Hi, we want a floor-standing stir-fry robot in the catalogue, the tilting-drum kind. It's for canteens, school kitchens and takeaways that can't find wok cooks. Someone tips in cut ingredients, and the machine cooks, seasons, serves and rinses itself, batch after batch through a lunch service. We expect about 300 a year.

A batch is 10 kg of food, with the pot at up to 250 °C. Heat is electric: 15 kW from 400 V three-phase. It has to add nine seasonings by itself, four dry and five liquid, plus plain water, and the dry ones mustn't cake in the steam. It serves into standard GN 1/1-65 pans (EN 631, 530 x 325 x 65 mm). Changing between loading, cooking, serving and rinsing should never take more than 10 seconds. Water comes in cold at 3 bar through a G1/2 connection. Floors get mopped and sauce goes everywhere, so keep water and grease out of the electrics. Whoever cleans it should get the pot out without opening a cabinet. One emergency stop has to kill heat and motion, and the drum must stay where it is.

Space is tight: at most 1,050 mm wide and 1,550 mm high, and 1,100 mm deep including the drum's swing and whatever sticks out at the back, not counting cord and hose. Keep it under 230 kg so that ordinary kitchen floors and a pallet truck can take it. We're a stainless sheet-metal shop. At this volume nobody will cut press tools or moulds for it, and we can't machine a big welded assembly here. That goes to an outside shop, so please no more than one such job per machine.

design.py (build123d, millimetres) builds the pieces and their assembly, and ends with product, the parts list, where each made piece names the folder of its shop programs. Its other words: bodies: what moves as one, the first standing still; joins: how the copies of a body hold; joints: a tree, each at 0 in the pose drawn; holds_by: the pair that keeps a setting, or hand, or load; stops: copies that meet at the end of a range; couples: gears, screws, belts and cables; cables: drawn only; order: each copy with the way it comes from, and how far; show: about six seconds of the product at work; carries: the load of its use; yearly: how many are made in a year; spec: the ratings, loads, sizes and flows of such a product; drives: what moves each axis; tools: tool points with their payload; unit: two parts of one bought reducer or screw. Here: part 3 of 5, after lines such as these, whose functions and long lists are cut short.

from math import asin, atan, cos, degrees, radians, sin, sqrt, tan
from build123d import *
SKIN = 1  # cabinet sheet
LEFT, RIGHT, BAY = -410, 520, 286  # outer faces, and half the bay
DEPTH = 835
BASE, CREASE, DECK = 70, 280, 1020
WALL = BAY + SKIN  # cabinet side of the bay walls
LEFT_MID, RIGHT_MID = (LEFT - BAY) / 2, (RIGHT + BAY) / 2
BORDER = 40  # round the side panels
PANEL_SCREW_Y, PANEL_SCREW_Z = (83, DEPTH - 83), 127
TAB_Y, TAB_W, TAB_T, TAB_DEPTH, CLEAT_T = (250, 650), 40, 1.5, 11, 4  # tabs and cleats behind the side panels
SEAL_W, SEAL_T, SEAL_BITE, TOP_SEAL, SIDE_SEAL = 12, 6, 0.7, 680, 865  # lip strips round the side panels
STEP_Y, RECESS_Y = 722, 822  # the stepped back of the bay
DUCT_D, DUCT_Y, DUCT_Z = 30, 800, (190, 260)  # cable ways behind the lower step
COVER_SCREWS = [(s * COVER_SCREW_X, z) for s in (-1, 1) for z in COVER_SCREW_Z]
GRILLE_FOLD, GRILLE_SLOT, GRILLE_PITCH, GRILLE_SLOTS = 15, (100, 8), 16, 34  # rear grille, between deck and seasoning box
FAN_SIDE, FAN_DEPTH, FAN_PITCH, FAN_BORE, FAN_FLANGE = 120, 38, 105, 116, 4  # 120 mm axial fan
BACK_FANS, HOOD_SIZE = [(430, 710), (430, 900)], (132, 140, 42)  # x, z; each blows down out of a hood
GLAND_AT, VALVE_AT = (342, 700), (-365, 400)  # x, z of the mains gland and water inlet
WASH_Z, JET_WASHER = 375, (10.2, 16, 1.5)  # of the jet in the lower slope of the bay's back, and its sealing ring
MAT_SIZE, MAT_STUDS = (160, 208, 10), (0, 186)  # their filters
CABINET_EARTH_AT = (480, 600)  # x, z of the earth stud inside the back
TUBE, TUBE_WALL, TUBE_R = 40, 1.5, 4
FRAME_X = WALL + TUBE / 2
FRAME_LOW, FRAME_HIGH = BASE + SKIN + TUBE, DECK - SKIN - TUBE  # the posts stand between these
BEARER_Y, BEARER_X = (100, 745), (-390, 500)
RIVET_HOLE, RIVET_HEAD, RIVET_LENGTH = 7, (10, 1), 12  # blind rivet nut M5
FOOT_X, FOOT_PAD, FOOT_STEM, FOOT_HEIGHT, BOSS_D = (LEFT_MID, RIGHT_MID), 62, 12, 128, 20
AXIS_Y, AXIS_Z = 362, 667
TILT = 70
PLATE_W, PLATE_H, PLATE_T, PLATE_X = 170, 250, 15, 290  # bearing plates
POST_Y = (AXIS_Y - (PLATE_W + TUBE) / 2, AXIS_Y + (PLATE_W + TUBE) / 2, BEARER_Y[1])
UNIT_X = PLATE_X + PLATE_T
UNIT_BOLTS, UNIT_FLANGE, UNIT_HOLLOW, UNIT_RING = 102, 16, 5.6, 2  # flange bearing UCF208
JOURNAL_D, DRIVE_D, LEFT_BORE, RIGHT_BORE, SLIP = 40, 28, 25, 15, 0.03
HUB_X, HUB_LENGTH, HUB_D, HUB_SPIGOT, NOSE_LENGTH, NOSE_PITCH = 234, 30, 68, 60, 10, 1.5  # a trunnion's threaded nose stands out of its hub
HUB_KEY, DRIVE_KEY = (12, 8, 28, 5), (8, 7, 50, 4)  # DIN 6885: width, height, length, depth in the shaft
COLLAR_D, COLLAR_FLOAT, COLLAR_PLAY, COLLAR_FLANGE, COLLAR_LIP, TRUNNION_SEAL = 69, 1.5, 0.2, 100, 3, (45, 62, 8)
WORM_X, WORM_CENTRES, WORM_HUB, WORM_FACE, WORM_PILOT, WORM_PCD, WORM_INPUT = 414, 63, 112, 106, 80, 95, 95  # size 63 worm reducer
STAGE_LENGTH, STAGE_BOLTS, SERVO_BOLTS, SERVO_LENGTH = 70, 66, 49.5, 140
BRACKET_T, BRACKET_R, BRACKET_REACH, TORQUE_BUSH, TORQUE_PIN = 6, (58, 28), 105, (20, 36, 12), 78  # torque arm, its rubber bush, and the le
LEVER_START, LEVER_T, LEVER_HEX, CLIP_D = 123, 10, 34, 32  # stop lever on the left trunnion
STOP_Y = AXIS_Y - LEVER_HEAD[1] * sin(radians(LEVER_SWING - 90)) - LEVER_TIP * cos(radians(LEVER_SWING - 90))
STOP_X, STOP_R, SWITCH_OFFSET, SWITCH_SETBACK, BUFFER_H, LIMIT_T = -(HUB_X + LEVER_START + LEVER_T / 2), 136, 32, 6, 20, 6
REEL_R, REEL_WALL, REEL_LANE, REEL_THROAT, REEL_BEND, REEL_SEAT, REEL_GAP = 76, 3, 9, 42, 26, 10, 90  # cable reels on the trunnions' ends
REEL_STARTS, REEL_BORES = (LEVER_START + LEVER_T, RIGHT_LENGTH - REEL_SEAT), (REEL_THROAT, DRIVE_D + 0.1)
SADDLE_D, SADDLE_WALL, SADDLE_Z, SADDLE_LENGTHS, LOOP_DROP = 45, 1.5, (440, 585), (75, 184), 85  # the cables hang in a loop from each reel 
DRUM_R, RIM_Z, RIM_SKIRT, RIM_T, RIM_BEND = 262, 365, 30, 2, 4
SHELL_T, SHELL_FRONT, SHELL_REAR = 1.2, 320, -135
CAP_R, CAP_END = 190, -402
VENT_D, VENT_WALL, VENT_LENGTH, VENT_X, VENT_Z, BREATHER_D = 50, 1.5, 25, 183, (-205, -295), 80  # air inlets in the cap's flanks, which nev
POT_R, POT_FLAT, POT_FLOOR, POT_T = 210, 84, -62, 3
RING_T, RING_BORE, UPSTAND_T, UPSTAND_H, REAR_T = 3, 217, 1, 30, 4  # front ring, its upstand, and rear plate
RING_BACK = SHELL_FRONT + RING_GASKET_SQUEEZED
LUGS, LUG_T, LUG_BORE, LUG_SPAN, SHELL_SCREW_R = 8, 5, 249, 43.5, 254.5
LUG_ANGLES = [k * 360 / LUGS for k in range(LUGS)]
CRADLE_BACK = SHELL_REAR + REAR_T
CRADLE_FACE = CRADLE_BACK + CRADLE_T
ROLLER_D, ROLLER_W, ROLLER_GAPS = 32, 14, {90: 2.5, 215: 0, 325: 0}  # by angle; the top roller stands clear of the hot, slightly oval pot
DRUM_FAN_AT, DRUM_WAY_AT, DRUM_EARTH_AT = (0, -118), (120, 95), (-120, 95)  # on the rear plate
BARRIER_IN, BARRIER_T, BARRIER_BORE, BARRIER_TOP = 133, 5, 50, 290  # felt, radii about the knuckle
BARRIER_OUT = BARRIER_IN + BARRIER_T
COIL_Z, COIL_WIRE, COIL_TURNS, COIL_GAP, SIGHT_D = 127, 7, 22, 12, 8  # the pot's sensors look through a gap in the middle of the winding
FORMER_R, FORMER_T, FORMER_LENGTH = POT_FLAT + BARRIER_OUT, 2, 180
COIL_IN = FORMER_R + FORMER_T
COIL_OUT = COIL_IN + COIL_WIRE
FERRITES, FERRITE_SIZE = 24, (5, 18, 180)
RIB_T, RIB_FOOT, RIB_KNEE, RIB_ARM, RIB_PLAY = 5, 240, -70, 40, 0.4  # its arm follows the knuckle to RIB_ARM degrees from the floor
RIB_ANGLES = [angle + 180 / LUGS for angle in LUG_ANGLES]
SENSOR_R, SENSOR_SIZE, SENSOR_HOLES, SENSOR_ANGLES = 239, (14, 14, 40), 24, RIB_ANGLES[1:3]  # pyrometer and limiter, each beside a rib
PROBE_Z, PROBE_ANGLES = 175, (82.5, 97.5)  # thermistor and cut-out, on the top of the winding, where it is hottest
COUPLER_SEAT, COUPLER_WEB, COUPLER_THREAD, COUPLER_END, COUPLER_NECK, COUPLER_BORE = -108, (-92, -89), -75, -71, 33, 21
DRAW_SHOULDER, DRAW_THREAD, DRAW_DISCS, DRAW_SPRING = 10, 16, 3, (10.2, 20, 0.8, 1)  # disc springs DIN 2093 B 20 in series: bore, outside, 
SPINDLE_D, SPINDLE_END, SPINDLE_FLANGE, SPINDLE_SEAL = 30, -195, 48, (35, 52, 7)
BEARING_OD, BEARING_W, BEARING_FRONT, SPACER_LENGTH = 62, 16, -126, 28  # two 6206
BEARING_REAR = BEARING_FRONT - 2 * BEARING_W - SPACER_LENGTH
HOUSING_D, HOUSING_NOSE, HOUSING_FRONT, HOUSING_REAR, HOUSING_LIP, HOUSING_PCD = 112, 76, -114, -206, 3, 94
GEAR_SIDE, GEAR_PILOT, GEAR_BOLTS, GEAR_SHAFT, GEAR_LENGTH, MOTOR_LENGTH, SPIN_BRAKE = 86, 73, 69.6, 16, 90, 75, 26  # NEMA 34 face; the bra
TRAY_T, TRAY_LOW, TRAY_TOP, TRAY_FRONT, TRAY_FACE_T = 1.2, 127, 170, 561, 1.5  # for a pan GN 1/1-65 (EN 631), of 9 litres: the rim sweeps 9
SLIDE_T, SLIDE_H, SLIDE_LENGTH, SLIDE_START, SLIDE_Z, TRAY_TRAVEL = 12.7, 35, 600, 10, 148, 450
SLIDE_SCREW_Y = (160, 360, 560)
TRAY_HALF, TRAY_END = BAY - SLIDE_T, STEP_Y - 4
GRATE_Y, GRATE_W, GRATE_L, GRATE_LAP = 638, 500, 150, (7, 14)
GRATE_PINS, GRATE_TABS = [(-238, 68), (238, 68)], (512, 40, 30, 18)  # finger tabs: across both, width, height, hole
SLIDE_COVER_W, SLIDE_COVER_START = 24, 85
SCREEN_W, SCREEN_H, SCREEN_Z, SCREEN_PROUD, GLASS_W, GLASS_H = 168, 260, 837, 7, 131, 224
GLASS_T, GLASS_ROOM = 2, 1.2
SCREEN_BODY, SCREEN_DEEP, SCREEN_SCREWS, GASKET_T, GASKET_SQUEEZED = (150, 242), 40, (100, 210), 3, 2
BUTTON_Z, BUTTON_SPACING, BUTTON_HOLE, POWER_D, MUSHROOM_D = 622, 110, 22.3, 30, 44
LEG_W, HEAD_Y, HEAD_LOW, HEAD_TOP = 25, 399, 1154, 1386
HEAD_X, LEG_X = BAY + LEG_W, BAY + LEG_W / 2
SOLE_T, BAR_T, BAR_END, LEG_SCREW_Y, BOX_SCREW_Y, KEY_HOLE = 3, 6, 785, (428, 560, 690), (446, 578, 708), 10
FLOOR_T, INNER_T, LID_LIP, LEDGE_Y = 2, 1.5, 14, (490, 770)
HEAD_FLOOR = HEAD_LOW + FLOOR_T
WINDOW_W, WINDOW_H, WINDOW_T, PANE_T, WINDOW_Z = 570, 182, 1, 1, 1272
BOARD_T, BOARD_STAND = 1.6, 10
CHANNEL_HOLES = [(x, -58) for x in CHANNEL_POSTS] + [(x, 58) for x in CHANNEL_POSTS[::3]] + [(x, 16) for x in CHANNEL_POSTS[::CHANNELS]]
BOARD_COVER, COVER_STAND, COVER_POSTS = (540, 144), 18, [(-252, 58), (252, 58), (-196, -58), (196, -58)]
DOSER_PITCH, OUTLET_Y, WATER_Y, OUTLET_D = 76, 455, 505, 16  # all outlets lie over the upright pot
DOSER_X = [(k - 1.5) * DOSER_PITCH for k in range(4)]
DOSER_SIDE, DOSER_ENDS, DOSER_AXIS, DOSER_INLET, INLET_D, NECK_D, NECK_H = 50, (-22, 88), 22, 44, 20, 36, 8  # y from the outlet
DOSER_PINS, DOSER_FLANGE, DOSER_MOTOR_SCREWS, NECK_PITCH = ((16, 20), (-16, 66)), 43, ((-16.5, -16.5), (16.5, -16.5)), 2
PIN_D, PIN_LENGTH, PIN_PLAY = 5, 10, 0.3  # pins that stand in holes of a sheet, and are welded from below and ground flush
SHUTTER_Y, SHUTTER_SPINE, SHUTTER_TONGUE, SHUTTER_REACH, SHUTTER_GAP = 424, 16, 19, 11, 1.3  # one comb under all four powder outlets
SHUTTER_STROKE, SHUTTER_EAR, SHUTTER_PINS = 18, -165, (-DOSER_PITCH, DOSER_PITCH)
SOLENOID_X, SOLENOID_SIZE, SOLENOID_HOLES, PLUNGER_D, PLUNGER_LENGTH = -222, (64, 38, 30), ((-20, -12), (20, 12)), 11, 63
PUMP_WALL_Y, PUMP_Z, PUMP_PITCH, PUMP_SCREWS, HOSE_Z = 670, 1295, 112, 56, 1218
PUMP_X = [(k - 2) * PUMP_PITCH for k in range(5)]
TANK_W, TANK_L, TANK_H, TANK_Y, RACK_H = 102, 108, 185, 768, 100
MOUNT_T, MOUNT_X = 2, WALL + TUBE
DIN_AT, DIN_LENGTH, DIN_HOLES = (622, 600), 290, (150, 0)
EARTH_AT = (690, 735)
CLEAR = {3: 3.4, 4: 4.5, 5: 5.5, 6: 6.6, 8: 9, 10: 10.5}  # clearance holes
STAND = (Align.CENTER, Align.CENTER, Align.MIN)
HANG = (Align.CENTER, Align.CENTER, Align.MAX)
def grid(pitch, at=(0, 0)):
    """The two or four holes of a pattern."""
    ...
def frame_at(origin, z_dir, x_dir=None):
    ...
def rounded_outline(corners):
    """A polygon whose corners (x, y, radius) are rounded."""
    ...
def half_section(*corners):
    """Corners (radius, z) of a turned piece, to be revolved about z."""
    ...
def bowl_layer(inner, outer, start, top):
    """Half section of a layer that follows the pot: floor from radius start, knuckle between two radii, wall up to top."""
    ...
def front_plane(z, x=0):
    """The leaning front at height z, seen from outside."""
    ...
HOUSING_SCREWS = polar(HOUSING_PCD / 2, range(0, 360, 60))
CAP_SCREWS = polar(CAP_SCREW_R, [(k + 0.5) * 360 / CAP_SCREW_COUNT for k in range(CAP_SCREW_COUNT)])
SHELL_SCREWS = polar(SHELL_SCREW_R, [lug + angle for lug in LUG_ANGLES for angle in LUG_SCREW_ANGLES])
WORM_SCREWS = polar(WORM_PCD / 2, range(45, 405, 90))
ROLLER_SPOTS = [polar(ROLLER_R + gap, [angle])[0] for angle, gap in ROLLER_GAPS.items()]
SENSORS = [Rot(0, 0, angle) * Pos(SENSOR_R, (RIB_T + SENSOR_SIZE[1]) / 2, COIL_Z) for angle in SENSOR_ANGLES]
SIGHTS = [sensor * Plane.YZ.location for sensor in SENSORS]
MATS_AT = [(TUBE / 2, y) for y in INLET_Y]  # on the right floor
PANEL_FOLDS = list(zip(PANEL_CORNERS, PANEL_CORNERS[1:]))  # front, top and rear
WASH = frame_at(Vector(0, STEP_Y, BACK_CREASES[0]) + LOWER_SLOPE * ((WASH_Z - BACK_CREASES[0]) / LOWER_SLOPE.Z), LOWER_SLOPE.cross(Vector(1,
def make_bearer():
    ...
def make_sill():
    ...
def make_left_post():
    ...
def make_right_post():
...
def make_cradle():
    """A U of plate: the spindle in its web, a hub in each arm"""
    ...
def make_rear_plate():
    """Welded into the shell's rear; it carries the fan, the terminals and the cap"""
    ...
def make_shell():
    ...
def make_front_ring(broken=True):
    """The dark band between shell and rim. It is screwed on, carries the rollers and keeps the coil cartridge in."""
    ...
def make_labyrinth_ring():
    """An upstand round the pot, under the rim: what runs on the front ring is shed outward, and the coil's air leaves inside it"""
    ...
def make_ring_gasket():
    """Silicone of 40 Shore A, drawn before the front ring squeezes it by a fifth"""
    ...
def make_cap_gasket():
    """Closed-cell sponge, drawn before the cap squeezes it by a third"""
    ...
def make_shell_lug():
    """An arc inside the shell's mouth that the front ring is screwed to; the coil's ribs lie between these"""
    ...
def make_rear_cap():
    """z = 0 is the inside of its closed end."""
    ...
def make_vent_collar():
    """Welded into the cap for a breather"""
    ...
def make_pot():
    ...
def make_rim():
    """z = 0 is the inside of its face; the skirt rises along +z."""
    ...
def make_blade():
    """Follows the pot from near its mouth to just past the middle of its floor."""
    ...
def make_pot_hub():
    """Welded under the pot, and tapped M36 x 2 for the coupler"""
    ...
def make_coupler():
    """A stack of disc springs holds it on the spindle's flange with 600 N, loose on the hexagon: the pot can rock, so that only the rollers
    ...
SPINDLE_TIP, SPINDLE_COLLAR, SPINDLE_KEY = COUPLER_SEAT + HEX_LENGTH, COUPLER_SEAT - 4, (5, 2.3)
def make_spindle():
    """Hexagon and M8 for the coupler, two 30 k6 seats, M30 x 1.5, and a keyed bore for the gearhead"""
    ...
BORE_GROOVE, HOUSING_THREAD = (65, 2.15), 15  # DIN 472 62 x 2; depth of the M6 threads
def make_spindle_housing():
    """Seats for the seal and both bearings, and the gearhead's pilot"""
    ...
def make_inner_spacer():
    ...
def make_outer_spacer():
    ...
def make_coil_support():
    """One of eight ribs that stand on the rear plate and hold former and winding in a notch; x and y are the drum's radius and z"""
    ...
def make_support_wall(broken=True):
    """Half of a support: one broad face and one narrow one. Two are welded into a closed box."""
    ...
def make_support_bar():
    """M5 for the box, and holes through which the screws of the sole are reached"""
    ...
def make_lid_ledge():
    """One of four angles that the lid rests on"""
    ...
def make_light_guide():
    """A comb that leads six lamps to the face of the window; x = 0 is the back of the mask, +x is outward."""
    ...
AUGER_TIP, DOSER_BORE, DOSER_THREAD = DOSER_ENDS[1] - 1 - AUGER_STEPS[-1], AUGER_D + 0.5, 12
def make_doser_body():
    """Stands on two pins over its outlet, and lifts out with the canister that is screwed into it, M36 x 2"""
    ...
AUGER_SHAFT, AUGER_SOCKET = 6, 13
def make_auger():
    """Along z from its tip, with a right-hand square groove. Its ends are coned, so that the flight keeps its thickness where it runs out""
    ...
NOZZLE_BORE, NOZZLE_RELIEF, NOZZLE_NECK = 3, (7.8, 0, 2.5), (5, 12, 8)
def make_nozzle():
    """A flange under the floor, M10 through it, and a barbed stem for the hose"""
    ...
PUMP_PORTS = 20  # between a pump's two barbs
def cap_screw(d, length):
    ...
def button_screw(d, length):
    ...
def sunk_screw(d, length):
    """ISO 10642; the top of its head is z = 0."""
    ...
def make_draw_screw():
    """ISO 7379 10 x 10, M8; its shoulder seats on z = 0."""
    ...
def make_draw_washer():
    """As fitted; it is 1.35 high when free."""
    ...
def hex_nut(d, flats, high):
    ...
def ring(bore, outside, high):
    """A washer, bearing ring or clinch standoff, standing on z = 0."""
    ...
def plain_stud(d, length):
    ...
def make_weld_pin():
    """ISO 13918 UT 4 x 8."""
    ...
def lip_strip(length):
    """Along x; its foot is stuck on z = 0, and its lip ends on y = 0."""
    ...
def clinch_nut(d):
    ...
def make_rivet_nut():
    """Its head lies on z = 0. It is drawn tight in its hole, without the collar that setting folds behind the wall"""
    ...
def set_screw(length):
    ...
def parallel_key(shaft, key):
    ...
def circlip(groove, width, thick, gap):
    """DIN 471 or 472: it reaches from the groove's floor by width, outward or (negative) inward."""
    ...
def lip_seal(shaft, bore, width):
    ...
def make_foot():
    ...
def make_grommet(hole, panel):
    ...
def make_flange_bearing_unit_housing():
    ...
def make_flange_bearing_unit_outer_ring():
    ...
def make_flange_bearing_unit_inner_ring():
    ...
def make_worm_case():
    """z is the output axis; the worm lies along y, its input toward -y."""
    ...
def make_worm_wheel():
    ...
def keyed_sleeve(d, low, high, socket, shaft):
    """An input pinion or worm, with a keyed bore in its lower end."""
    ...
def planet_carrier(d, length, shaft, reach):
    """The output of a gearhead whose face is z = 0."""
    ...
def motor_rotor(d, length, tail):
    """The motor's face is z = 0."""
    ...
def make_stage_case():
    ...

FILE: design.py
def servo_section(top, length, bore):
    with BuildPart() as section:
        with BuildSketch(Plane.XY.offset(top)) as outline:
            Rectangle(60, 60)
            chamfer(outline.vertices(), 18)
            Circle(bore / 2, mode=Mode.SUBTRACT)
        extrude(amount=-length)
    return section.part


def make_servo_stator():
    with BuildPart() as stator:
        add(servo_section(0, 80, 14.2))
        with BuildSketch():
            RectangleRounded(60, 60, 5)
            Circle(14.2 / 2, mode=Mode.SUBTRACT)
            with GridLocations(SERVO_BOLTS, SERVO_BOLTS, 2, 2):
                Circle(CLEAR[4] / 2, mode=Mode.SUBTRACT)
        extrude(amount=-8)
        with Locations((0, 0, 3)):
            Cylinder(24, 3, align=HANG)
            Hole(14.2 / 2)
        with Locations((0, 0, -12)):
            Cylinder(16, 68, align=HANG, mode=Mode.SUBTRACT)
        with Locations((36, 0, -60)):
            Box(12, 20, 20)  # keyed socket for power and brake
    return stator.part


def make_servo_encoder():
    with BuildPart() as encoder:
        add(servo_section(25 - SERVO_LENGTH, 25, 10.2))
        with Locations((0, 0, -SERVO_LENGTH)):
            Cylinder(10, 3, align=STAND)
        with Locations((36, 0, 12 - SERVO_LENGTH)):
            Box(12, 16, 16)  # keyed socket
    return encoder.part


def make_buffer():
    with BuildPart() as buffer:
        Cylinder(25 / 2, BUFFER_H, align=STAND)
        fillet(buffer.edges().sort_by(Axis.Z)[-1], 2)
        Cylinder(6 / 2, 7, align=STAND, mode=Mode.SUBTRACT)
    return buffer.part


def barrel_sensor(length):
    """M18 x 1; it looks along +z from z = 0."""
    with BuildPart() as sensor:
        revolve(half_section((0, 0), (8, 0), (9, -1), (9, -length), (5, -length), (5, -length - 8), (0, -length - 8)), Axis.Z)
    return sensor.part


# ---- Spin drive and heating
def slotted_nut(d, outside, high):
    """DIN 981; it bears on z = 0 and hangs below."""
    with BuildPart() as nut:
        revolve(half_section((d / 2, 0), (outside / 2 - 3.5, 0), (outside / 2, -2), (outside / 2, -high), (d / 2, -high)), Axis.Z)
        with PolarLocations(outside / 2, 4):
            Box(4, 5, 20, mode=Mode.SUBTRACT)
    return nut.part


def make_gearhead_case():
    with BuildPart() as case:
        with BuildSketch():
            RectangleRounded(GEAR_SIDE, GEAR_SIDE, 8)
            with GridLocations(GEAR_BOLTS, GEAR_BOLTS, 2, 2):
                Circle(CLEAR[6] / 2, mode=Mode.SUBTRACT)
        extrude(amount=-GEAR_LENGTH)
        Cylinder(GEAR_PILOT / 2 - 0.02, 3, align=STAND)
        Hole(20.2 / 2)
        with Locations((0, 0, -12)):
            Cylinder(32, GEAR_LENGTH, align=HANG, mode=Mode.SUBTRACT)
    return case.part


def make_spin_stator():
    with BuildPart() as stator:
        with BuildSketch():
            RectangleRounded(GEAR_SIDE, GEAR_SIDE, 8)
            with GridLocations(GEAR_BOLTS, GEAR_BOLTS, 2, 2):
                Circle(CLEAR[6] / 2, mode=Mode.SUBTRACT)
        extrude(amount=-8)
        revolve(half_section((0, 3), (32, 3), (32, 0), (40, 0), (40, -MOTOR_LENGTH, 4), (0, -MOTOR_LENGTH)), Axis.Z)
        with Locations((46, 0, -55)):
            Box(14, 22, 20)  # keyed socket for phases, brake and Hall sensors
        revolve(half_section((0, 3), (7.1, 3), (7.1, -12), (21, -12), (21, -60), (5.1, -60), (5.1, -MOTOR_LENGTH - 1), (0, -MOTOR_LENGTH - 1)), Axis.Z, mode=Mode.SUBTRACT)
    return stator.part


def make_spin_brake():
    """Hangs behind the motor's back, z = 0, and grips the rotor's tail when it has no current"""
    with BuildPart() as brake:
        Cylinder(30, SPIN_BRAKE, align=HANG)
        Hole(10.2 / 2, SPIN_BRAKE - 4)
    return brake.part


def make_roller_stud():
    with BuildPart() as stud:
        revolve(half_section((0, -16), (5, -16), (5, 0), (8, 0), (8, 0.9), (6, 0.9), (6, ROLLER_W + 1.1), (8, ROLLER_W + 1.1), (8, ROLLER_W + 3), (0, ROLLER_W + 3)), Axis.Z)
    return stud.part


def make_breather():
    """Its spigot sticks in a collar that ends on z = 0; the air enters under its cap and through twelve slots."""
    r, cap = VENT_D / 2 - VENT_WALL, BREATHER_D / 2
    with BuildPart() as breather:
        revolve(half_section((r - 2, -15), (r - 0.5, -15), (r, -14), (r, 0), (VENT_D / 2, 0), (VENT_D / 2, 2), (r, 2), (r, 18), (cap - 2, 18, 3), (cap - 2, -4), (cap, -4), (cap, 20, 5),
                             (0, 20), (0, 18), (r - 2, 18)), Axis.Z)
        with Locations((0, 0, 2)):
            with PolarLocations(r - 1, 12):
                Box(6, 8, 16, align=STAND, mode=Mode.SUBTRACT)
    return breather.part


def make_heat_barrier():
    """Cut from flat felt in gores, and drawn as one shell"""
    with BuildPart() as barrier:
        revolve(bowl_layer(BARRIER_IN, BARRIER_OUT, BARRIER_BORE, BARRIER_TOP), Axis.Z)
        with Locations(*SIGHTS):
            Hole(SIGHT_D / 2, SENSOR_R - POT_R)
    return barrier.part


def make_coil_former():
    with BuildPart() as former:
        add(round_tube(2 * COIL_IN, FORMER_T, FORMER_LENGTH).moved(Pos(0, 0, COIL_Z - FORMER_LENGTH / 2)))
        with Locations(*SIGHTS):
            Hole(SIGHT_D / 2, SENSOR_R - POT_R)
    return former.part


def make_coil():
    """One length of litz wire, close-wound in two blocks; its turns are drawn as rings"""
    with BuildPart() as coil:
        for way in (-1, 1):
            edges = [COIL_Z + way * (COIL_GAP / 2 + k * COIL_WIRE) for k in range(COIL_TURNS // 2 + 1)]
            turns = [p for a, b in zip(edges, edges[1:]) for p in ((COIL_OUT - 2, a), (COIL_OUT, a + 2 * way), (COIL_OUT, b - 2 * way))]
            revolve(half_section((COIL_IN, edges[0]), *turns, (COIL_OUT - 2, edges[-1]), (COIL_IN, edges[-1])), Axis.Z)
        with Locations((0, -COIL_IN - COIL_WIRE / 2, COIL_Z)):
            Box(COIL_WIRE, COIL_WIRE - 1, COIL_GAP + 4)  # from one block to the other
    return coil.part


def coil_patch(thick, wide, long):
    """A flat bar that lies along the winding, toward +x, drawn with the winding's curve"""
    arc = degrees(wide / COIL_OUT)
    with BuildPart() as patch:
        revolve(Rot(0, 0, -arc / 2) * half_section((COIL_OUT, -long / 2), (COIL_OUT + thick, -long / 2), (COIL_OUT + thick, long / 2), (COIL_OUT, long / 2)), Axis.Z, arc)
    return patch.part


SENSOR_THREADS = Plane.XZ.offset(SENSOR_SIZE[1] / 2).location


def make_pot_sensor():
    """It looks along -x through its snout."""
    with BuildPart() as sensor:
        Box(*SENSOR_SIZE)
        with Locations(Rot(0, -90, 0)):
            Cylinder(SIGHT_D / 2 - 0.5, SENSOR_R - COIL_IN - 1, align=STAND)
        with Locations(*[SENSOR_THREADS * Pos(p) for p in grid((0, SENSOR_HOLES))]):
            Hole(3 / 2, 7)
    return sensor.part


def make_fan_frame():
    """Its outlet face is z = 0."""
    with BuildPart() as frame:
        with BuildSketch(Plane.XY, Plane.XY.offset(FAN_DEPTH - FAN_FLANGE)):
            RectangleRounded(FAN_SIDE, FAN_SIDE, 4)
        extrude(amount=FAN_FLANGE)
        Cylinder(FAN_SIDE / 2 - 0.2, FAN_DEPTH, align=STAND)
        Hole(FAN_BORE / 2)
        with GridLocations(FAN_PITCH, FAN_PITCH, 2, 2):
            Cylinder(4.5, FAN_DEPTH, align=STAND)  # closed corners, for through screws
            Hole(4.3 / 2)
        with BuildSketch():
            Circle(24)
            Rectangle(FAN_BORE + 1, 4)
            Rectangle(4, FAN_BORE + 1)
        extrude(amount=4)
    return frame.part


def make_fan_rotor():
    with BuildPart() as rotor:
        with Locations((0, 0, 4)):
            Cylinder(24, FAN_DEPTH - 5, align=STAND)
        with Locations(*[Rot(0, 0, k * 360 / 7) * Pos(37, 0, 20) * Rot(45, 0, 0) for k in range(7)]):
            Box(35, 28, 1.5)
    return rotor.part


# ---- Controls
def make_screen_case():
    with BuildPart() as case:
        with BuildSketch(Plane.XY.offset(GASKET_SQUEEZED)):
            RectangleRounded(SCREEN_W, SCREEN_H, 10)
        extrude(amount=SCREEN_PROUD - GASKET_SQUEEZED)
        chamfer(case.edges().group_by(Axis.Z)[-1], 1.5)
        with BuildSketch(Plane.XY.offset(GASKET_SQUEEZED)):
            RectangleRounded(*SCREEN_BODY, 4)
        extrude(amount=-SCREEN_DEEP - GASKET_SQUEEZED)
        with Locations((0, 0, SCREEN_PROUD)):
            Box(GLASS_W + 2 * GLASS_ROOM, GLASS_H + 2 * GLASS_ROOM, GLASS_T + GLASS_ROOM, align=HANG, mode=Mode.SUBTRACT)
        with Locations(*[(x, y, -SCREEN_DEEP) for x, y in grid(SCREEN_SCREWS)]):
            Cylinder(4 / 2, 9, align=STAND, mode=Mode.SUBTRACT)
    return case.part


def make_screen_glass():
    with BuildPart() as glass:
        Box(GLASS_W, GLASS_H, GLASS_T, align=HANG)
    return glass.part


def make_glass_bed():
    """The silicone that bonds the glass into its bezel."""
    with BuildPart() as bed:
        Box(GLASS_W + 2 * GLASS_ROOM, GLASS_H + 2 * GLASS_ROOM, GLASS_T + GLASS_ROOM, align=HANG)
        Box(GLASS_W, GLASS_H, GLASS_T, align=HANG, mode=Mode.SUBTRACT)
    return bed.part


def make_stop_body():
    with BuildPart() as body:
        revolve(half_section((9, 8), (14.5, 8, 1), (14.5, 0), (11, 0), (11, -13), (10, -13), (10, -45), (0, -45), (0, 1), (9, 1)), Axis.Z)
    return body.part


def make_stop_head():
    with BuildPart() as head:
        revolve(half_section((0, 6), (8.9, 6), (8.9, 14), (MUSHROOM_D / 2, 14, 1), (MUSHROOM_D / 2, 30, 4), (10, 31), (10, 30), (0, 30)), Axis.Z)
    return head.part


def make_stop_contacts():
    with BuildPart() as contacts:
        with Locations((0, 0, -19)):
            Box(30, 38, 28, align=HANG)
            Cylinder(10, 26, align=HANG, mode=Mode.SUBTRACT)
    return contacts.part


def make_power_body():
    with BuildPart() as body:
        revolve(half_section((POWER_D / 2 - 1, 2.5), (POWER_D / 2, 1.5), (POWER_D / 2, 0), (11, 0), (11, -16), (10, -16), (10, -35), (0, -35), (0, -3), (10, -3), (10, 1), (POWER_D / 2 - 1, 1)), Axis.Z)
    return body.part


# ---- Tray slides: x = 0 is the bay wall, y the product's
def make_slide_outer():
    half = [(0, SLIDE_H / 2), (11, SLIDE_H / 2), (11, 12), (9.5, 12), (9.5, 15), (5.4, 15)]
    with BuildPart() as rail:
        extrude(Plane.XZ.offset(-SLIDE_START) * rounded_outline(half + [(x, -z) for x, z in half[::-1]]), amount=SLIDE_LENGTH, dir=(0, 1, 0))
        with Locations(*[Plane.YZ.location * Pos(y, 0) for y in SLIDE_SCREW_Y]):
            Hole(4 / 2)
    return rail.part


def make_slide_inner():
    half = [(5.5, 14.9), (9.4, 14.9), (9.4, 11.9), (SLIDE_T, 11.9)]
    with BuildPart() as rail:
        extrude(Plane.XZ.offset(-SLIDE_START) * rounded_outline(half + [(x, -z) for x, z in half[::-1]]), amount=SLIDE_LENGTH, dir=(0, 1, 0))
        with Locations(*[Plane.YZ.location * Pos(y, 0) for y in SLIDE_SCREW_Y]):
            Hole(4 / 2)
    return rail.part


# ---- Dosing
def make_doser_motor():
    """Its flange seats on z = 0; the shaft points to -z."""
    with BuildPart() as motor:
        with BuildSketch():
            RectangleRounded(DOSER_FLANGE, DOSER_FLANGE, 4)
            with Locations(*DOSER_MOTOR_SCREWS):
                Circle(CLEAR[4] / 2, mode=Mode.SUBTRACT)
        extrude(amount=3)
        revolve(half_section((0, 3), (14, 3), (14, 38), (13.5, 38), (13.5, 70, 2), (0, 70)), Axis.Z)
        Cylinder(AUGER_SHAFT / 2 + 0.05, 12, align=STAND, mode=Mode.SUBTRACT)
    return motor.part


def make_doser_shaft():
    with BuildPart() as shaft:
        Cylinder(AUGER_SHAFT / 2 - 0.01, 23.8)
        with Locations((2.5, 0, -1)):
            Box(2, AUGER_SHAFT, 12, align=(Align.MIN, Align.CENTER, Align.MAX), mode=Mode.SUBTRACT)
    return shaft.part


def make_canister():
    """Its threaded neck hangs below a flange on z = 0."""
    neck, body = NECK_D / 2, DOSER_PITCH / 2 - 2
    with BuildPart() as canister:
        revolve(half_section((neck - 2, -NECK_H), (neck, -NECK_H), (neck, 0), (neck + 4, 0), (neck + 4, 2), (neck, 2), (body, 45), (body, 155), (0, 155),
                             (0, 153.5), (body - 1.5, 153.5), (body - 1.5, 45), (neck - 2, 2)), Axis.Z)
    return canister.part


def make_solenoid():
    """It stands on z = 0 and draws its plunger along -x; the return spring inside it is not drawn"""
    with BuildPart() as solenoid:
        Box(*SOLENOID_SIZE, align=STAND)
        with Locations(Plane.YZ.offset(SOLENOID_SIZE[0] / 2).location * Pos(0, SOLENOID_SIZE[2] / 2)):
            Hole(PLUNGER_D / 2 + 0.1, SOLENOID_SIZE[0] - 6)
        with Locations(*SOLENOID_HOLES):
            Cylinder(3 / 2, 10, align=STAND, mode=Mode.SUBTRACT)
    return solenoid.part


def make_plunger():
    """Its shoulder is z = 0, with M4 beyond."""
    with BuildPart() as plunger:
        Cylinder(PLUNGER_D / 2, PLUNGER_LENGTH, align=HANG)
        Cylinder(4 / 2, 8, align=STAND)
    return plunger.part


def make_pump():
    """Its flange seats on z = 0, with the motor behind; both barbs point to -y."""
    with BuildPart() as pump:
        with BuildSketch():
            SlotOverall(PUMP_SCREWS + 10, 14)
            with GridLocations(PUMP_SCREWS, 0, 2, 1):
                Circle(CLEAR[3] / 2, mode=Mode.SUBTRACT)
        extrude(amount=3)
        with BuildSketch():
            RectangleRounded(44, 48, 12)
        extrude(amount=30)
        Cylinder(15, 55, align=HANG)
        with Locations(*[Pos(x, -20, 22) * Rot(90, 0, 0) for x in (-PUMP_PORTS / 2, PUMP_PORTS / 2)]):
            Cylinder(2.5, 18, align=STAND)
    return pump.part


TANK_PORT, TANK_BARB = Pos(-30, -26, TANK_H + 14) * Rot(0, 0, -120), 22  # the barb points along this x


def make_tank():
    """It is drawn from above through a dip tube; its coupling shuts both sides when it is unplugged."""
    with BuildPart() as tank:
        for wall, mode in ((0, Mode.ADD), (2, Mode.SUBTRACT)):
            with BuildSketch(Plane.XY.offset(wall)):
                RectangleRounded(TANK_W - 2 * wall, TANK_L - 2 * wall, 10 - wall)
            extrude(amount=TANK_H - 2 * wall, mode=mode)
        with Locations((0, 12, TANK_H)):
            Cylinder(28, 18, align=STAND)  # filler cap
        with Locations(TANK_PORT):
            Cylinder(8, 2 * (TANK_PORT.position.Z - TANK_H))
            Cylinder(3.5, TANK_PORT.position.Z - 5, align=HANG)
            with Locations(Rot(0, 90, 0)):
                Cylinder(2.5, TANK_BARB, align=STAND)
    return tank.part


def make_hose_clip():
    """An ear clip, drawn as one ring with the end of the hose that it crimps on a stem"""
    return ring(NOZZLE_NECK[0], 9.5, 6)


VALVE_THREAD, VALVE_PORTS = 20.96, ((1, 35), (-1, 70))  # G1/2; the way along y and the z of the outlets to the box and to the wash jet


def make_water_valve():
    """Two valves in one body; it seats inside the back on z = 0, and the inlet points out along -z. Both shut without current, and are drawn open"""
    with BuildPart() as valve:
        revolve(half_section((6, -22), (VALVE_THREAD / 2, -22), (VALVE_THREAD / 2, 0), (16, 0), (16, 85), (0, 85), (0, 75), (6, 75)), Axis.Z)
        for way, z in VALVE_PORTS:
            with Locations((0, -28 * way, z - 3)):
                Box(30, 34, 30)  # coil
            with Locations(Pos(0, 0, z) * Rot(-90 * way, 0, 0)):
                Cylinder(2.5, 35, align=STAND)
                Cylinder(NOZZLE_BORE / 2, 35, align=STAND, mode=Mode.SUBTRACT)
    return valve.part


def make_wash_jet():
    """A flat-fan nozzle with the thread and stem of the dosing nozzles; it sprays along -z, up into the lowered pot."""
    with BuildPart() as jet:
        add(make_nozzle())
        add(hex_nut(NOZZLE_BORE, 17, 8).moved(Pos(0, 0, -8)))
        with Locations((0, 0, -8)):
            Box(1.5, 17, 2, align=STAND, mode=Mode.SUBTRACT)
    return jet.part


# ---- Switchgear: each seats on z = 0, with y upward
def cased_unit(size, holes):
    """A case on a base plate whose ears take the screws, with vent slots in its cover."""
    with BuildPart() as unit:
        with BuildSketch():
            Rectangle(max(size[0], holes[0] + 14), max(size[1], holes[1] + 14))
            with Locations(*grid(holes)):
                Circle(CLEAR[4] / 2, mode=Mode.SUBTRACT)
        extrude(amount=2)
        Box(*size, align=STAND)
        with Locations((0, 0, size[2])):
            with GridLocations(0, size[1] / 10, 1, 7):
                Box(0.7 * size[0], size[1] / 25, 2, align=HANG, mode=Mode.SUBTRACT)
    return unit.part


DIN_HALF, DIN_BACK, DIN_FRONT = 42, 4, 75  # of the devices on the rail


def make_din_rail():
    """EN 60715, 35 x 7.5."""
    half = [(13.5, 0), (13.5, 6.5), (17.5, 6.5), (17.5, 7.5), (12.5, 7.5), (12.5, 1)]
    with BuildPart() as rail:
        extrude(Plane.YZ * rounded_outline(half + [(-y, z) for y, z in half[::-1]]), amount=DIN_LENGTH / 2, both=True)
        with Locations(*grid(DIN_HOLES)):
            Hole(CLEAR[4] / 2)
    return rail.part


def din_device(width):
    half = [(0, 7.5), (17.6, 7.5), (17.6, 6.5), (16.9, 6.5), (17.6, DIN_BACK), (DIN_HALF, DIN_BACK), (DIN_HALF, DIN_FRONT - 15), (22, DIN_FRONT - 15), (22, DIN_FRONT)]
    with BuildPart() as device:
        extrude(Plane.YZ * rounded_outline(half[1:] + [(-y, z) for y, z in half[:0:-1]]), amount=width / 2, both=True)
        with Locations((0, 0, DIN_FRONT - 15)):
            with GridLocations(width / 4, 64, 4, 2):
                Hole(2, 6)  # terminal screws
    return device.part


def make_gland():
    with BuildPart() as gland:
        add(hex_nut(15, 30, 19))
        revolve(half_section((7.5, -9), (12.5, -9), (12.5, 19), (14, 19), (14, 30, 5), (7.5, 30)), Axis.Z)
    return gland.part


def make_air_filter():
    with BuildPart() as mat:
        Box(*MAT_SIZE, align=STAND)
        with Locations(*grid(MAT_STUDS)):
            Hole(CLEAR[5] / 2)
    return mat.part


# ---- Places
X, Y, Z = Vector(1, 0, 0), Vector(0, 1, 0), Vector(0, 0, 1)
SIDES = (-1, 1)
PIVOT = Vector(0, AXIS_Y, AXIS_Z)
DRUM = Pos(PIVOT) * Rot(TILT, 0, 0)
MOUTH, DRUM_UP = Plane(DRUM).z_dir, Plane(DRUM).y_dir
TRUNNIONS = [DRUM * frame_at((s * HUB_X, 0, 0), s * X, Z) for s in SIDES]
UNITS = [frame_at((s * UNIT_X, AXIS_Y, AXIS_Z), s * X, Y) for s in SIDES]
WORM = frame_at((WORM_X, AXIS_Y, AXIS_Z), X, Y)
STAGE = frame_at((WORM_X, AXIS_Y + WORM_CENTRES, AXIS_Z - WORM_INPUT), Z, Y)
SERVO = STAGE * Pos(0, 0, -STAGE_LENGTH)
GEARHEAD = DRUM * Pos(0, 0, HOUSING_REAR)
MOTOR = GEARHEAD * Pos(0, 0, -GEAR_LENGTH)
FLIP = Rot(180, 0, 0)
MOUNT = frame_at((MOUNT_X + RIVET_HEAD[1] + MOUNT_T, 0, 0), X, Y)
SCREEN = front_plane(SCREEN_Z, RIGHT_MID).location
POWER, STOP = (front_plane(BUTTON_Z, RIGHT_MID + s * BUTTON_SPACING / 2).location for s in SIDES)
OUTWARD = front_plane(BUTTON_Z).z_dir
MASK = frame_at((0, HEAD_Y + SKIN, WINDOW_Z), -Y, X)
DOSERS = [Pos(x, OUTLET_Y, HEAD_FLOOR) for x in DOSER_X]
AUGERS = [d * frame_at((0, AUGER_TIP, DOSER_AXIS), Y, Z) for d in DOSERS]
DOSER_MOTORS = [d * frame_at((0, DOSER_ENDS[1], DOSER_AXIS), Y, X) for d in DOSERS]
PUMPS = [frame_at((x, PUMP_WALL_Y, PUMP_Z), Y, -X) for x in PUMP_X]
ROLLERS = [DRUM * Pos(x, y, RING_BACK) * FLIP for x, y in ROLLER_SPOTS]
DISCS = [DRUM * Pos(0, 0, COUPLER_WEB[1] + (k + k % 2) * DRAW_SPRING[3]) * Rot(180 * k, 0, 0) for k in range(DRAW_DISCS)]  # every other one is turned over
FANS = [frame_at((x, DEPTH - SKIN, z), -Y, X) for x, z in BACK_FANS] + [DRUM * Pos(*DRUM_FAN_AT, SHELL_REAR) * FLIP]
SWITCHES = [frame_at((STOP_X, STOP_Y - SWITCH_SETBACK, AXIS_Z + s * (STOP_R - SWITCH_OFFSET)), Y) for s in SIDES]
TORQUE_ARM = WORM * Pos(0, 0, -WORM_FACE / 2 - BRACKET_T)
REELS = [trunnion * Pos(0, 0, start) for trunnion, start in zip(TRUNNIONS, REEL_STARTS)]

SADDLES = [frame_at((s * MOUNT_X, POST_Y[0], z), s * X) for s, z in zip(SIDES, SADDLE_Z)]
VENTS = [DRUM * frame_at((s * VENT_X, 0, z), s * X, Z) for s in SIDES for z in VENT_Z]
RIBS = [DRUM * Rot(0, 0, angle) * Plane.XZ.location * Pos(0, 0, -RIB_T / 2) for angle in RIB_ANGLES]
FERRITE_ANGLES = [k * 360 / FERRITES for k in range(FERRITES)]
PROBES = [Rot(0, 0, angle) * Pos(0, 0, PROBE_Z) for angle in PROBE_ANGLES]
SLIDES = [Pos(-BAY, 0, SLIDE_Z), Pos(BAY, 0, SLIDE_Z) * Rot(0, 180, 0)]
PANEL_BACKS = [frame_at((x - s * SKIN, 0, 0), -s * X, -s * Y) for s, x in zip(SIDES, (LEFT, RIGHT))]
VALVE = frame_at((VALVE_AT[0], DEPTH - SKIN, VALVE_AT[1]), -Y, X)
GLAND = frame_at((GLAND_AT[0], DEPTH, GLAND_AT[1]), Y, X)
JET = WASH * Pos(0, 0, -JET_WASHER[2])
PLUNGER = frame_at((SHUTTER_EAR, SHUTTER_Y, HEAD_FLOOR + SOLENOID_SIZE[2] / 2), X, Y)
EARTHS = [MOUNT * Pos(*EARTH_AT), DRUM * Pos(*DRUM_EARTH_AT, CRADLE_BACK), frame_at((CABINET_EARTH_AT[0], DEPTH - SKIN, CABINET_EARTH_AT[1]), -Y, X)]
MATS = [Pos(RIGHT_MID + x, y, BASE + SKIN) for x, y in MATS_AT]
LEG_SCREWS = [(s * LEG_X, y) for s in SIDES for y in LEG_SCREW_Y]
FEET = [(x, y) for y in BEARER_Y for x in FOOT_X]
BRACKET_Y, SWITCH_LENGTH = STOP_Y - BUFFER_H, 50
CHANNEL_SCREWS, BOARD_BACK = [hole for hole in CHANNEL_HOLES if hole not in COVER_POSTS], -BOARD_STAND - BOARD_T


def seal_places(fold, shift):
    """Behind each side frame, along a fold of its panel."""
    a, b = PANEL_FOLDS[fold]
    return [frame_at((a + b) / 2 + (b - a).normalized() * shift + X * (x - s * SKIN), -s * X, s * (a - b)) * Pos(0, -SEAL_BITE) for s, x in zip(SIDES, (LEFT, RIGHT))]


def on(place, spots, z, turned=False):
    """Places of fasteners at a pattern's spots, z above place; turned, they point the other way."""
    return [place * Pos(x, y, z) * (FLIP if turned else Pos()) for x, y in spots]


if __name__ == "__main__":
    m3x6, m4x6, m4x8 = (button_screw(*size) for size in ((3, 6), (4, 6), (4, 8)))
    bay_wall, side_frame, bearer, sill, boss, foot = make_bay_wall(), make_side_frame(), make_bearer(), make_sill(), make_foot_boss(), make_foot()
    left_post, right_post, bearing_plate, limit_bracket = make_left_post(), make_right_post(), make_bearing_plate(), make_limit_bracket()
    tab, cleat, slide_cover, clamp, rivet_nut, hose_clip = make_panel_tab(), make_panel_cleat(), make_slide_cover(), make_screen_clamp(), make_rivet_nut(), make_hose_clip()
    hub, collar, unit, lug, fan_frame, fan_rotor = make_trunnion_hub(), make_splash_collar(), make_flange_bearing_unit_housing(), make_shell_lug(), make_fan_frame(), make_fan_rotor()
    support_wall, support_bar, ledge, guide, nozzle = make_support_wall(), make_support_bar(), make_lid_ledge(), make_light_guide(), make_nozzle()
    doser, auger, doser_motor, canister, pump, tank = make_doser_body(), make_auger(), make_doser_motor(), make_canister(), make_pump(), make_tank()
    ferrite, rib, pot_sensor, breather, fan_hood = coil_patch(*FERRITE_SIZE), make_coil_support(), make_pot_sensor(), make_breather(), make_fan_hood()
    sensor_nut, standoff, pin = hex_nut(18, 24, 4), ring(3, 4.2, BOARD_STAND), plain_stud(PIN_D, PIN_LENGTH)
    assembly = Compound(children=[
        *[frame_at((BEARER_X[0], y, FRAME_LOW - TUBE / 2), X, Z) * bearer for y in BEARER_Y],  # Bearer
        *[frame_at((s * FRAME_X, BEARER_Y[0] + TUBE / 2, FRAME_LOW - TUBE / 2), Y, Z) * sill for s in SIDES],  # Sill
        *[Pos(x, y, FRAME_LOW - TUBE) * boss for x, y in FEET],  # Foot boss
        *[Pos(-FRAME_X, y, FRAME_LOW) * left_post for y in POST_Y],  # Left post
        *[Pos(FRAME_X, y, FRAME_LOW) * right_post for y in POST_Y],  # Right post
        frame_at((-FRAME_X, POST_Y[0] - TUBE / 2, FRAME_HIGH + TUBE / 2), Y, Z) * make_left_top_rail(),  # Left top rail-1
        frame_at((FRAME_X, POST_Y[0] - TUBE / 2, FRAME_HIGH + TUBE / 2), Y, Z) * make_right_top_rail(),  # Right top rail-1
        *[u * Pos(0, 0, -PLATE_T) * bearing_plate for u in UNITS],  # Bearing plate
        UNITS[1] * Pos(0, BRACKET_REACH, -PLATE_T) * make_torque_pin(),  # Torque pin-1
        SADDLES[0] * make_left_saddle(),  # Left saddle-1
        SADDLES[1] * make_right_saddle(),  # Right saddle-1
        *[Pos(-MOUNT_X, BRACKET_Y, AXIS_Z + s * STOP_R) * limit_bracket for s in SIDES],  # Limit bracket
        *[Pos(s * (BAY + SKIN / 2), 0, 0) * bay_wall for s in SIDES],  # Bay wall
        *[Pos(x - s * SKIN / 2, 0, 0) * side_frame for s, x in zip(SIDES, (LEFT, RIGHT))],  # Side frame
        Pos(LEFT_MID, 0, 0) * make_left_skin(),  # Left skin-1
        Pos(RIGHT_MID, 0, 0) * make_right_skin(),  # Right skin-1
        Pos(0, DEPTH, 0) * make_left_back(),  # Left back-1
        Pos(0, DEPTH, 0) * make_right_back(),  # Right back-1
        *[frame_at((x, DEPTH, z), Y, -X) * fan_hood for x, z in BACK_FANS],  # Fan hood
        Pos(LEFT_MID, 0, BASE) * make_left_floor(),  # Left floor-1
        Pos(RIGHT_MID, 0, BASE) * make_right_floor(),  # Right floor-1
        Pos() * make_bay_liner(),  # Bay liner-1
        Pos(0, DEPTH - GRILLE_FOLD, DECK) * make_rear_grille(),  # Rear grille-1
        Pos() * make_drain_pan(),  # Drain pan-1
        drain_plane().location * make_drain_pipe(),  # Drain pipe-1
        *[Pos(s * BAY, (STEP_Y + SLIDE_COVER_START) / 2, TRAY_TOP) * Rot(0, 0, 90 + 90 * s) * slide_cover for s in SIDES],  # Slide cover
        Pos(LEFT, 0, 0) * make_left_panel(),  # Left panel-1
        Pos(RIGHT, 0, 0) * make_right_panel(),  # Right panel-1
        *[back * Pos(-s * y, DECK - BORDER) * tab for s, back in zip(SIDES, PANEL_BACKS) for y in TAB_Y],  # Panel tab
        *[place * lip_strip(TOP_SEAL) for place in seal_places(1, 0)],  # Top seal
        *[place * lip_strip(SIDE_SEAL) for pair in zip(seal_places(0, SEAL_W), seal_places(2, -SEAL_W)) for place in pair],  # Side seal
        *[back * Pos(-s * y, PANEL_SCREW_Z) * cleat for s, back in zip(SIDES, PANEL_BACKS) for y in PANEL_SCREW_Y],  # Panel cleat
        *[frame_at((x, y, PANEL_SCREW_Z), s * X) * m4x6 for s, x in zip(SIDES, (LEFT, RIGHT)) for y in PANEL_SCREW_Y],  # Panel screw
        Pos(0, DEPTH, 0) * make_rear_cover(),  # Rear cover-1
        *[frame_at((x, DEPTH - SKIN, z), -Y) * clinch_nut(4) for x, z in COVER_SCREWS],  # Cover nut
        *[frame_at((x, DEPTH + SKIN, z), Y) * m4x6 for x, z in COVER_SCREWS],  # Cover screw
        *[Pos(x, y, 0) * foot for x, y in FEET],  # Foot
        *[Pos(x, y, FRAME_LOW) * hex_nut(12, 18, 10.8) for x, y in FEET],  # Foot nut
        *[frame_at((s * BAY, DUCT_Y, z), s * X) * make_grommet(DUCT_D, SKIN) for s in SIDES for z in DUCT_Z],  # Duct grommet
        Pos() * make_tray(),  # Tray-1
        frame_at((0, TRAY_FACE_T, (TRAY_LOW + TRAY_TOP) / 2), -Y, X) * make_tray_front(),  # Tray front-1
        Pos(0, GRATE_Y, TRAY_LOW + TRAY_T) * make_drain_plate(),  # Drain plate-1
        *[Pos(x, GRATE_Y + y, TRAY_LOW + TRAY_T) * make_weld_pin() for x, y in GRATE_PINS],  # Drain plate pin
        *[place * make_slide_outer() for place in SLIDES],  # Slide outer rail
        *[place * make_slide_inner() for place in SLIDES],  # Slide inner rail
        *[frame_at((s * WALL, y, SLIDE_Z), s * X) * m4x6 for s in SIDES for y in SLIDE_SCREW_Y],  # Slide screw
        *[frame_at((s * (TRAY_HALF - TRAY_T), y, SLIDE_Z), -s * X) * m4x6 for s in SIDES for y in SLIDE_SCREW_Y],  # Tray screw
        SCREEN * make_screen_case(),  # Touch screen-1
        SCREEN * Pos(0, 0, SCREEN_PROUD) * make_screen_glass(),  # Screen glass-1
        SCREEN * Pos(0, 0, SCREEN_PROUD) * make_glass_bed(),  # Glass bed-1
        SCREEN * make_screen_gasket(),  # Screen gasket-1
        *[SCREEN * Rot(0, 0, turn) * clamp for turn in (0, 180)],  # Screen clamp
        *[place * m4x8 for place in on(SCREEN, grid(SCREEN_SCREWS), -SCREEN_DEEP - INNER_T, True)],  # Clamp screw
        POWER * make_power_body(),  # Power button body-1
        POWER * Pos(0, 0, 1) * ring(21, POWER_D - 2, 1.5),  # Power button lamp-1
        POWER * Pos(0, 0, -1) * plain_stud(19.8, 3.8),  # Power button-1
        POWER * Pos(0, 0, -SKIN) * FLIP * hex_nut(22, 25, 3),  # Power button nut-1
        STOP * make_stop_body(),  # Stop button body-1
        STOP * make_stop_head(),  # Stop button-1
        STOP * Pos(0, 0, -SKIN) * FLIP * hex_nut(22, 27, 6),  # Stop button nut-1
        STOP * make_stop_contacts(),  # Stop button contacts-1
        TRUNNIONS[0] * make_left_trunnion(),  # Left trunnion-1
        TRUNNIONS[1] * make_right_trunnion(),  # Right trunnion-1
        *[t * hub for t in TRUNNIONS],  # Trunnion hub
        *[t * slotted_nut(2 * JOURNAL, 58, 9) for t in TRUNNIONS],  # Trunnion nut
        *[t * Rot(0, 0, turn) * Pos(0, 0, HUB_LENGTH / 2) * parallel_key(JOURNAL_D, HUB_KEY) for t in TRUNNIONS for turn in (0, 180)],  # Hub key
        TRUNNIONS[1] * Pos(0, 0, WORM_X - HUB_X) * parallel_key(DRIVE_D, DRIVE_KEY),  # Drive key-1
        *[u * Pos(0, 0, WALL - UNIT_X) * make_collar_gasket() for u in UNITS],  # Collar gasket
        *[u * Pos(0, 0, -COLLAR_NECK) * collar for u in UNITS],  # Splash collar
        *[u * Pos(0, 0, COLLAR_LIP - COLLAR_NECK + TRUNNION_SEAL[2]) * FLIP * lip_seal(*TRUNNION_SEAL) for u in UNITS],  # Trunnion seal
        *[u * Rot(0, 0, -90) * unit for u in UNITS],  # Tilt bearing housing
        *[u * make_flange_bearing_unit_outer_ring() for u in UNITS],  # Tilt bearing outer ring
        *[u * make_flange_bearing_unit_inner_ring() for u in UNITS],  # Tilt bearing inner ring
        *[place * ring(15, 28, 2.5) for u in UNITS for place in on(u, grid((UNIT_BOLTS, UNIT_BOLTS)), UNIT_FLANGE)],  # Bearing washer
        *[place * cap_screw(14, 35) for u in UNITS for place in on(u, grid((UNIT_BOLTS, UNIT_BOLTS)), UNIT_FLANGE + 2.5)],  # Bearing bolt
        TRUNNIONS[0] * Pos(0, 0, LEVER_START) * Rot(0, 0, LEVER_TURN) * make_stop_lever(),  # Stop lever-1
        TRUNNIONS[0] * Pos(0, 0, CLIP_GROOVE[1]) * Rot(0, 0, 90) * circlip(CLIP_GROOVE[0], 3.6, 1.5, 4.5),  # Lever circlip-1
        *[frame_at((STOP_X, BRACKET_Y, AXIS_Z + s * STOP_R), Y) * make_buffer() for s in SIDES],  # Buffer
        *[frame_at((STOP_X, BRACKET_Y - LIMIT_T, AXIS_Z + s * STOP_R), -Y) * cap_screw(6, 12) for s in SIDES],  # Buffer screw
        *[place * barrel_sensor(SWITCH_LENGTH) for place in SWITCHES],  # Limit switch
        *[place * Pos(0, 0, SWITCH_SETBACK - BUFFER_H + z) * sensor_nut for z in (0, -LIMIT_T - 4) for place in SWITCHES],  # Switch nut
        TORQUE_ARM * make_torque_bracket(),  # Torque bracket-1
        TORQUE_ARM * Pos(0, BRACKET_REACH, (BRACKET_T - TORQUE_BUSH[2]) / 2) * ring(*TORQUE_BUSH),  # Torque bush-1
        *[place * cap_screw(8, 16) for place in on(WORM, WORM_SCREWS, -WORM_FACE / 2 - BRACKET_T, True)],  # Reducer screw
        WORM * make_worm_case(),  # Worm reducer case-1
        TRUNNIONS[1] * Pos(0, 0, WORM_X - HUB_X) * make_worm_wheel(),  # Worm wheel-1
        TRUNNIONS[1] * Pos(0, 0, DRIVE_GROOVE[1]) * Rot(0, 0, 90) * circlip(DRIVE_GROOVE[0], 3.2, 1.5, 4),  # Drive circlip-1
        REELS[0] * make_left_reel(),  # Left reel-1
        *[place * cap_screw(4, 25) for place in on(REELS[0], REEL_SCREWS, REEL_LANES[0] - REEL_LANE / 2)],  # Reel screw
        REELS[1] * make_right_reel(),  # Right reel-1
        REELS[1] * frame_at((DRIVE_END + 10, 0, REEL_SEAT / 2), X) * set_screw(10),  # Reel set screw-1
        STAGE * keyed_sleeve(23.8, 4, WORM_INPUT + 59.9, 28, 14),  # Worm-1
        STAGE * make_stage_case(),  # Planetary stage case-1
        STAGE * planet_carrier(46, 25, 14, 32),  # Planetary stage carrier-1
        STAGE * keyed_sleeve(24, 4 - STAGE_LENGTH, -38.1, 21, 14),  # Planetary stage sun-1
        *[place * cap_screw(5, 16) for place in on(STAGE, grid((STAGE_BOLTS, STAGE_BOLTS)), -8, True)],  # Stage screw
        SERVO * Rot(0, 0, -90) * make_servo_stator(),  # Servo stator-1
        SERVO * motor_rotor(31, 66.9, SERVO_LENGTH - 5),  # Servo rotor-1
        SERVO * servo_section(-80, SERVO_LENGTH - 105, 10.2),  # Servo brake-1
        SERVO * Rot(0, 0, -90) * make_servo_encoder(),  # Servo encoder-1
        *[place * cap_screw(4, 16) for place in on(SERVO, grid((SERVO_BOLTS, SERVO_BOLTS)), -8, True)],  # Servo screw
        DRUM * make_cradle(),  # Cradle-1
        DRUM * Pos(0, 0, SHELL_REAR) * make_rear_plate(),  # Rear plate-1
        DRUM * make_shell(),  # Shell-1
        *[DRUM * Pos(0, 0, SHELL_FRONT - LUG_T) * Rot(0, 0, angle) * lug for angle in LUG_ANGLES],  # Shell lug
        DRUM * Pos(0, 0, SHELL_FRONT) * make_ring_gasket(),  # Ring gasket-1
        DRUM * Pos(0, 0, RING_BACK) * make_front_ring(),  # Front ring-1
        *[place * sunk_screw(4, 12) for place in on(DRUM, SHELL_SCREWS, RING_BACK + RING_T)],  # Shell screw
        DRUM * Pos(0, 0, RING_BACK + RING_T) * make_labyrinth_ring(),  # Labyrinth ring-1
        *[place * make_roller_stud() for place in ROLLERS],  # Roller stud
        *[place * Pos(0, 0, 1) * ring(12.1, ROLLER_D, ROLLER_W) for place in ROLLERS],  # Guide roller
        *[place * Pos(0, 0, -RING_T) * FLIP * hex_nut(10, 16, 8.4) for place in ROLLERS],  # Roller nut
        DRUM * Pos(0, 0, CAP_END + SKIN) * make_rear_cap(),  # Rear cap-1
        DRUM * Pos(0, 0, SHELL_REAR - GASKET_T) * make_cap_gasket(),  # Cap gasket-1
        *[place * m4x8 for place in on(DRUM, CAP_SCREWS, SHELL_REAR - GASKET_SQUEEZED - SKIN, True)],  # Cap screw
        *[place * make_vent_collar() for place in VENTS],  # Vent collar
        *[place * Pos(0, 0, VENT_LENGTH) * breather for place in VENTS],  # Breather
        DRUM * make_pot(),  # Pot-1
        DRUM * Pos(0, 0, RIM_Z - RIM_T) * FLIP * make_rim(),  # Rim-1
        DRUM * make_blade(),  # Blade-1
        DRUM * make_pot_hub(),  # Pot hub-1
        DRUM * make_spindle(),  # Spindle-1
        DRUM * make_coupler(),  # Coupler-1
        *[place * make_draw_washer() for place in DISCS],  # Draw washer
        DRUM * Pos(0, 0, SPINDLE_TIP) * make_draw_screw(),  # Draw screw-1
        DRUM * make_spindle_housing(),  # Spindle housing-1
        *[place * cap_screw(6, 20) for place in on(DRUM, HOUSING_SCREWS, CRADLE_FACE)],  # Housing screw
        DRUM * Pos(0, 0, HOUSING_FRONT - HOUSING_LIP) * FLIP * lip_seal(*SPINDLE_SEAL),  # Spindle seal-1
        *[DRUM * Pos(0, 0, z) * ring(40.5, BEARING_OD, BEARING_W) for z in (BEARING_FRONT - BEARING_W, BEARING_REAR)],  # Spindle bearing outer ring
        *[DRUM * Pos(0, 0, z) * ring(SPINDLE_D, 40.3, BEARING_W) for z in (BEARING_FRONT - BEARING_W, BEARING_REAR)],  # Spindle bearing inner ring
        DRUM * Pos(0, 0, BEARING_REAR + BEARING_W) * make_inner_spacer(),  # Inner spacer-1
        DRUM * Pos(0, 0, BEARING_REAR + BEARING_W) * make_outer_spacer(),  # Outer spacer-1
        DRUM * Pos(0, 0, BEARING_REAR - 2) * circlip(BORE_GROOVE[0], -5.5, 2, 8.1),  # Housing circlip-1
        DRUM * Pos(0, 0, BEARING_REAR) * slotted_nut(SPINDLE_D, 45, 7),  # Spindle locknut-1
        GEARHEAD * make_gearhead_case(),  # Gearhead case-1
        GEARHEAD * planet_carrier(62, 45, GEAR_SHAFT - 0.02, 37),  # Gearhead carrier-1
        GEARHEAD * keyed_sleeve(30, 4 - GEAR_LENGTH, -58.1, 21, 14),  # Gearhead sun-1
        MOTOR * make_spin_stator(),  # Spin motor stator-1
        MOTOR * motor_rotor(41, 46.9, MOTOR_LENGTH + SPIN_BRAKE - 5),  # Spin motor rotor-1
        MOTOR * Pos(0, 0, -MOTOR_LENGTH) * make_spin_brake(),  # Spin brake-1
        *[place * cap_screw(6, 110) for place in on(MOTOR, grid((GEAR_BOLTS, GEAR_BOLTS)), -8, True)],  # Motor screw
        *[place * rib for place in RIBS],  # Coil support
        DRUM * make_heat_barrier(),  # Heat barrier-1
        DRUM * make_coil_former(),  # Coil former-1
        DRUM * make_coil(),  # Induction coil-1
        *[DRUM * Rot(0, 0, angle) * Pos(0, 0, COIL_Z) * ferrite for angle in FERRITE_ANGLES],  # Ferrite bar
        DRUM * PROBES[0] * coil_patch(4, 8, 12),  # Coil thermistor-1
        DRUM * PROBES[1] * coil_patch(5, 12, 16),  # Coil cut-out-1
        DRUM * SENSORS[0] * pot_sensor,  # Pyrometer-1
        DRUM * SENSORS[1] * pot_sensor,  # Pot limiter-1
        *[place * cap_screw(3, 10) for sensor in SENSORS for place in on(DRUM * sensor * SENSOR_THREADS, grid((0, SENSOR_HOLES)), RIB_T)],  # Sensor screw
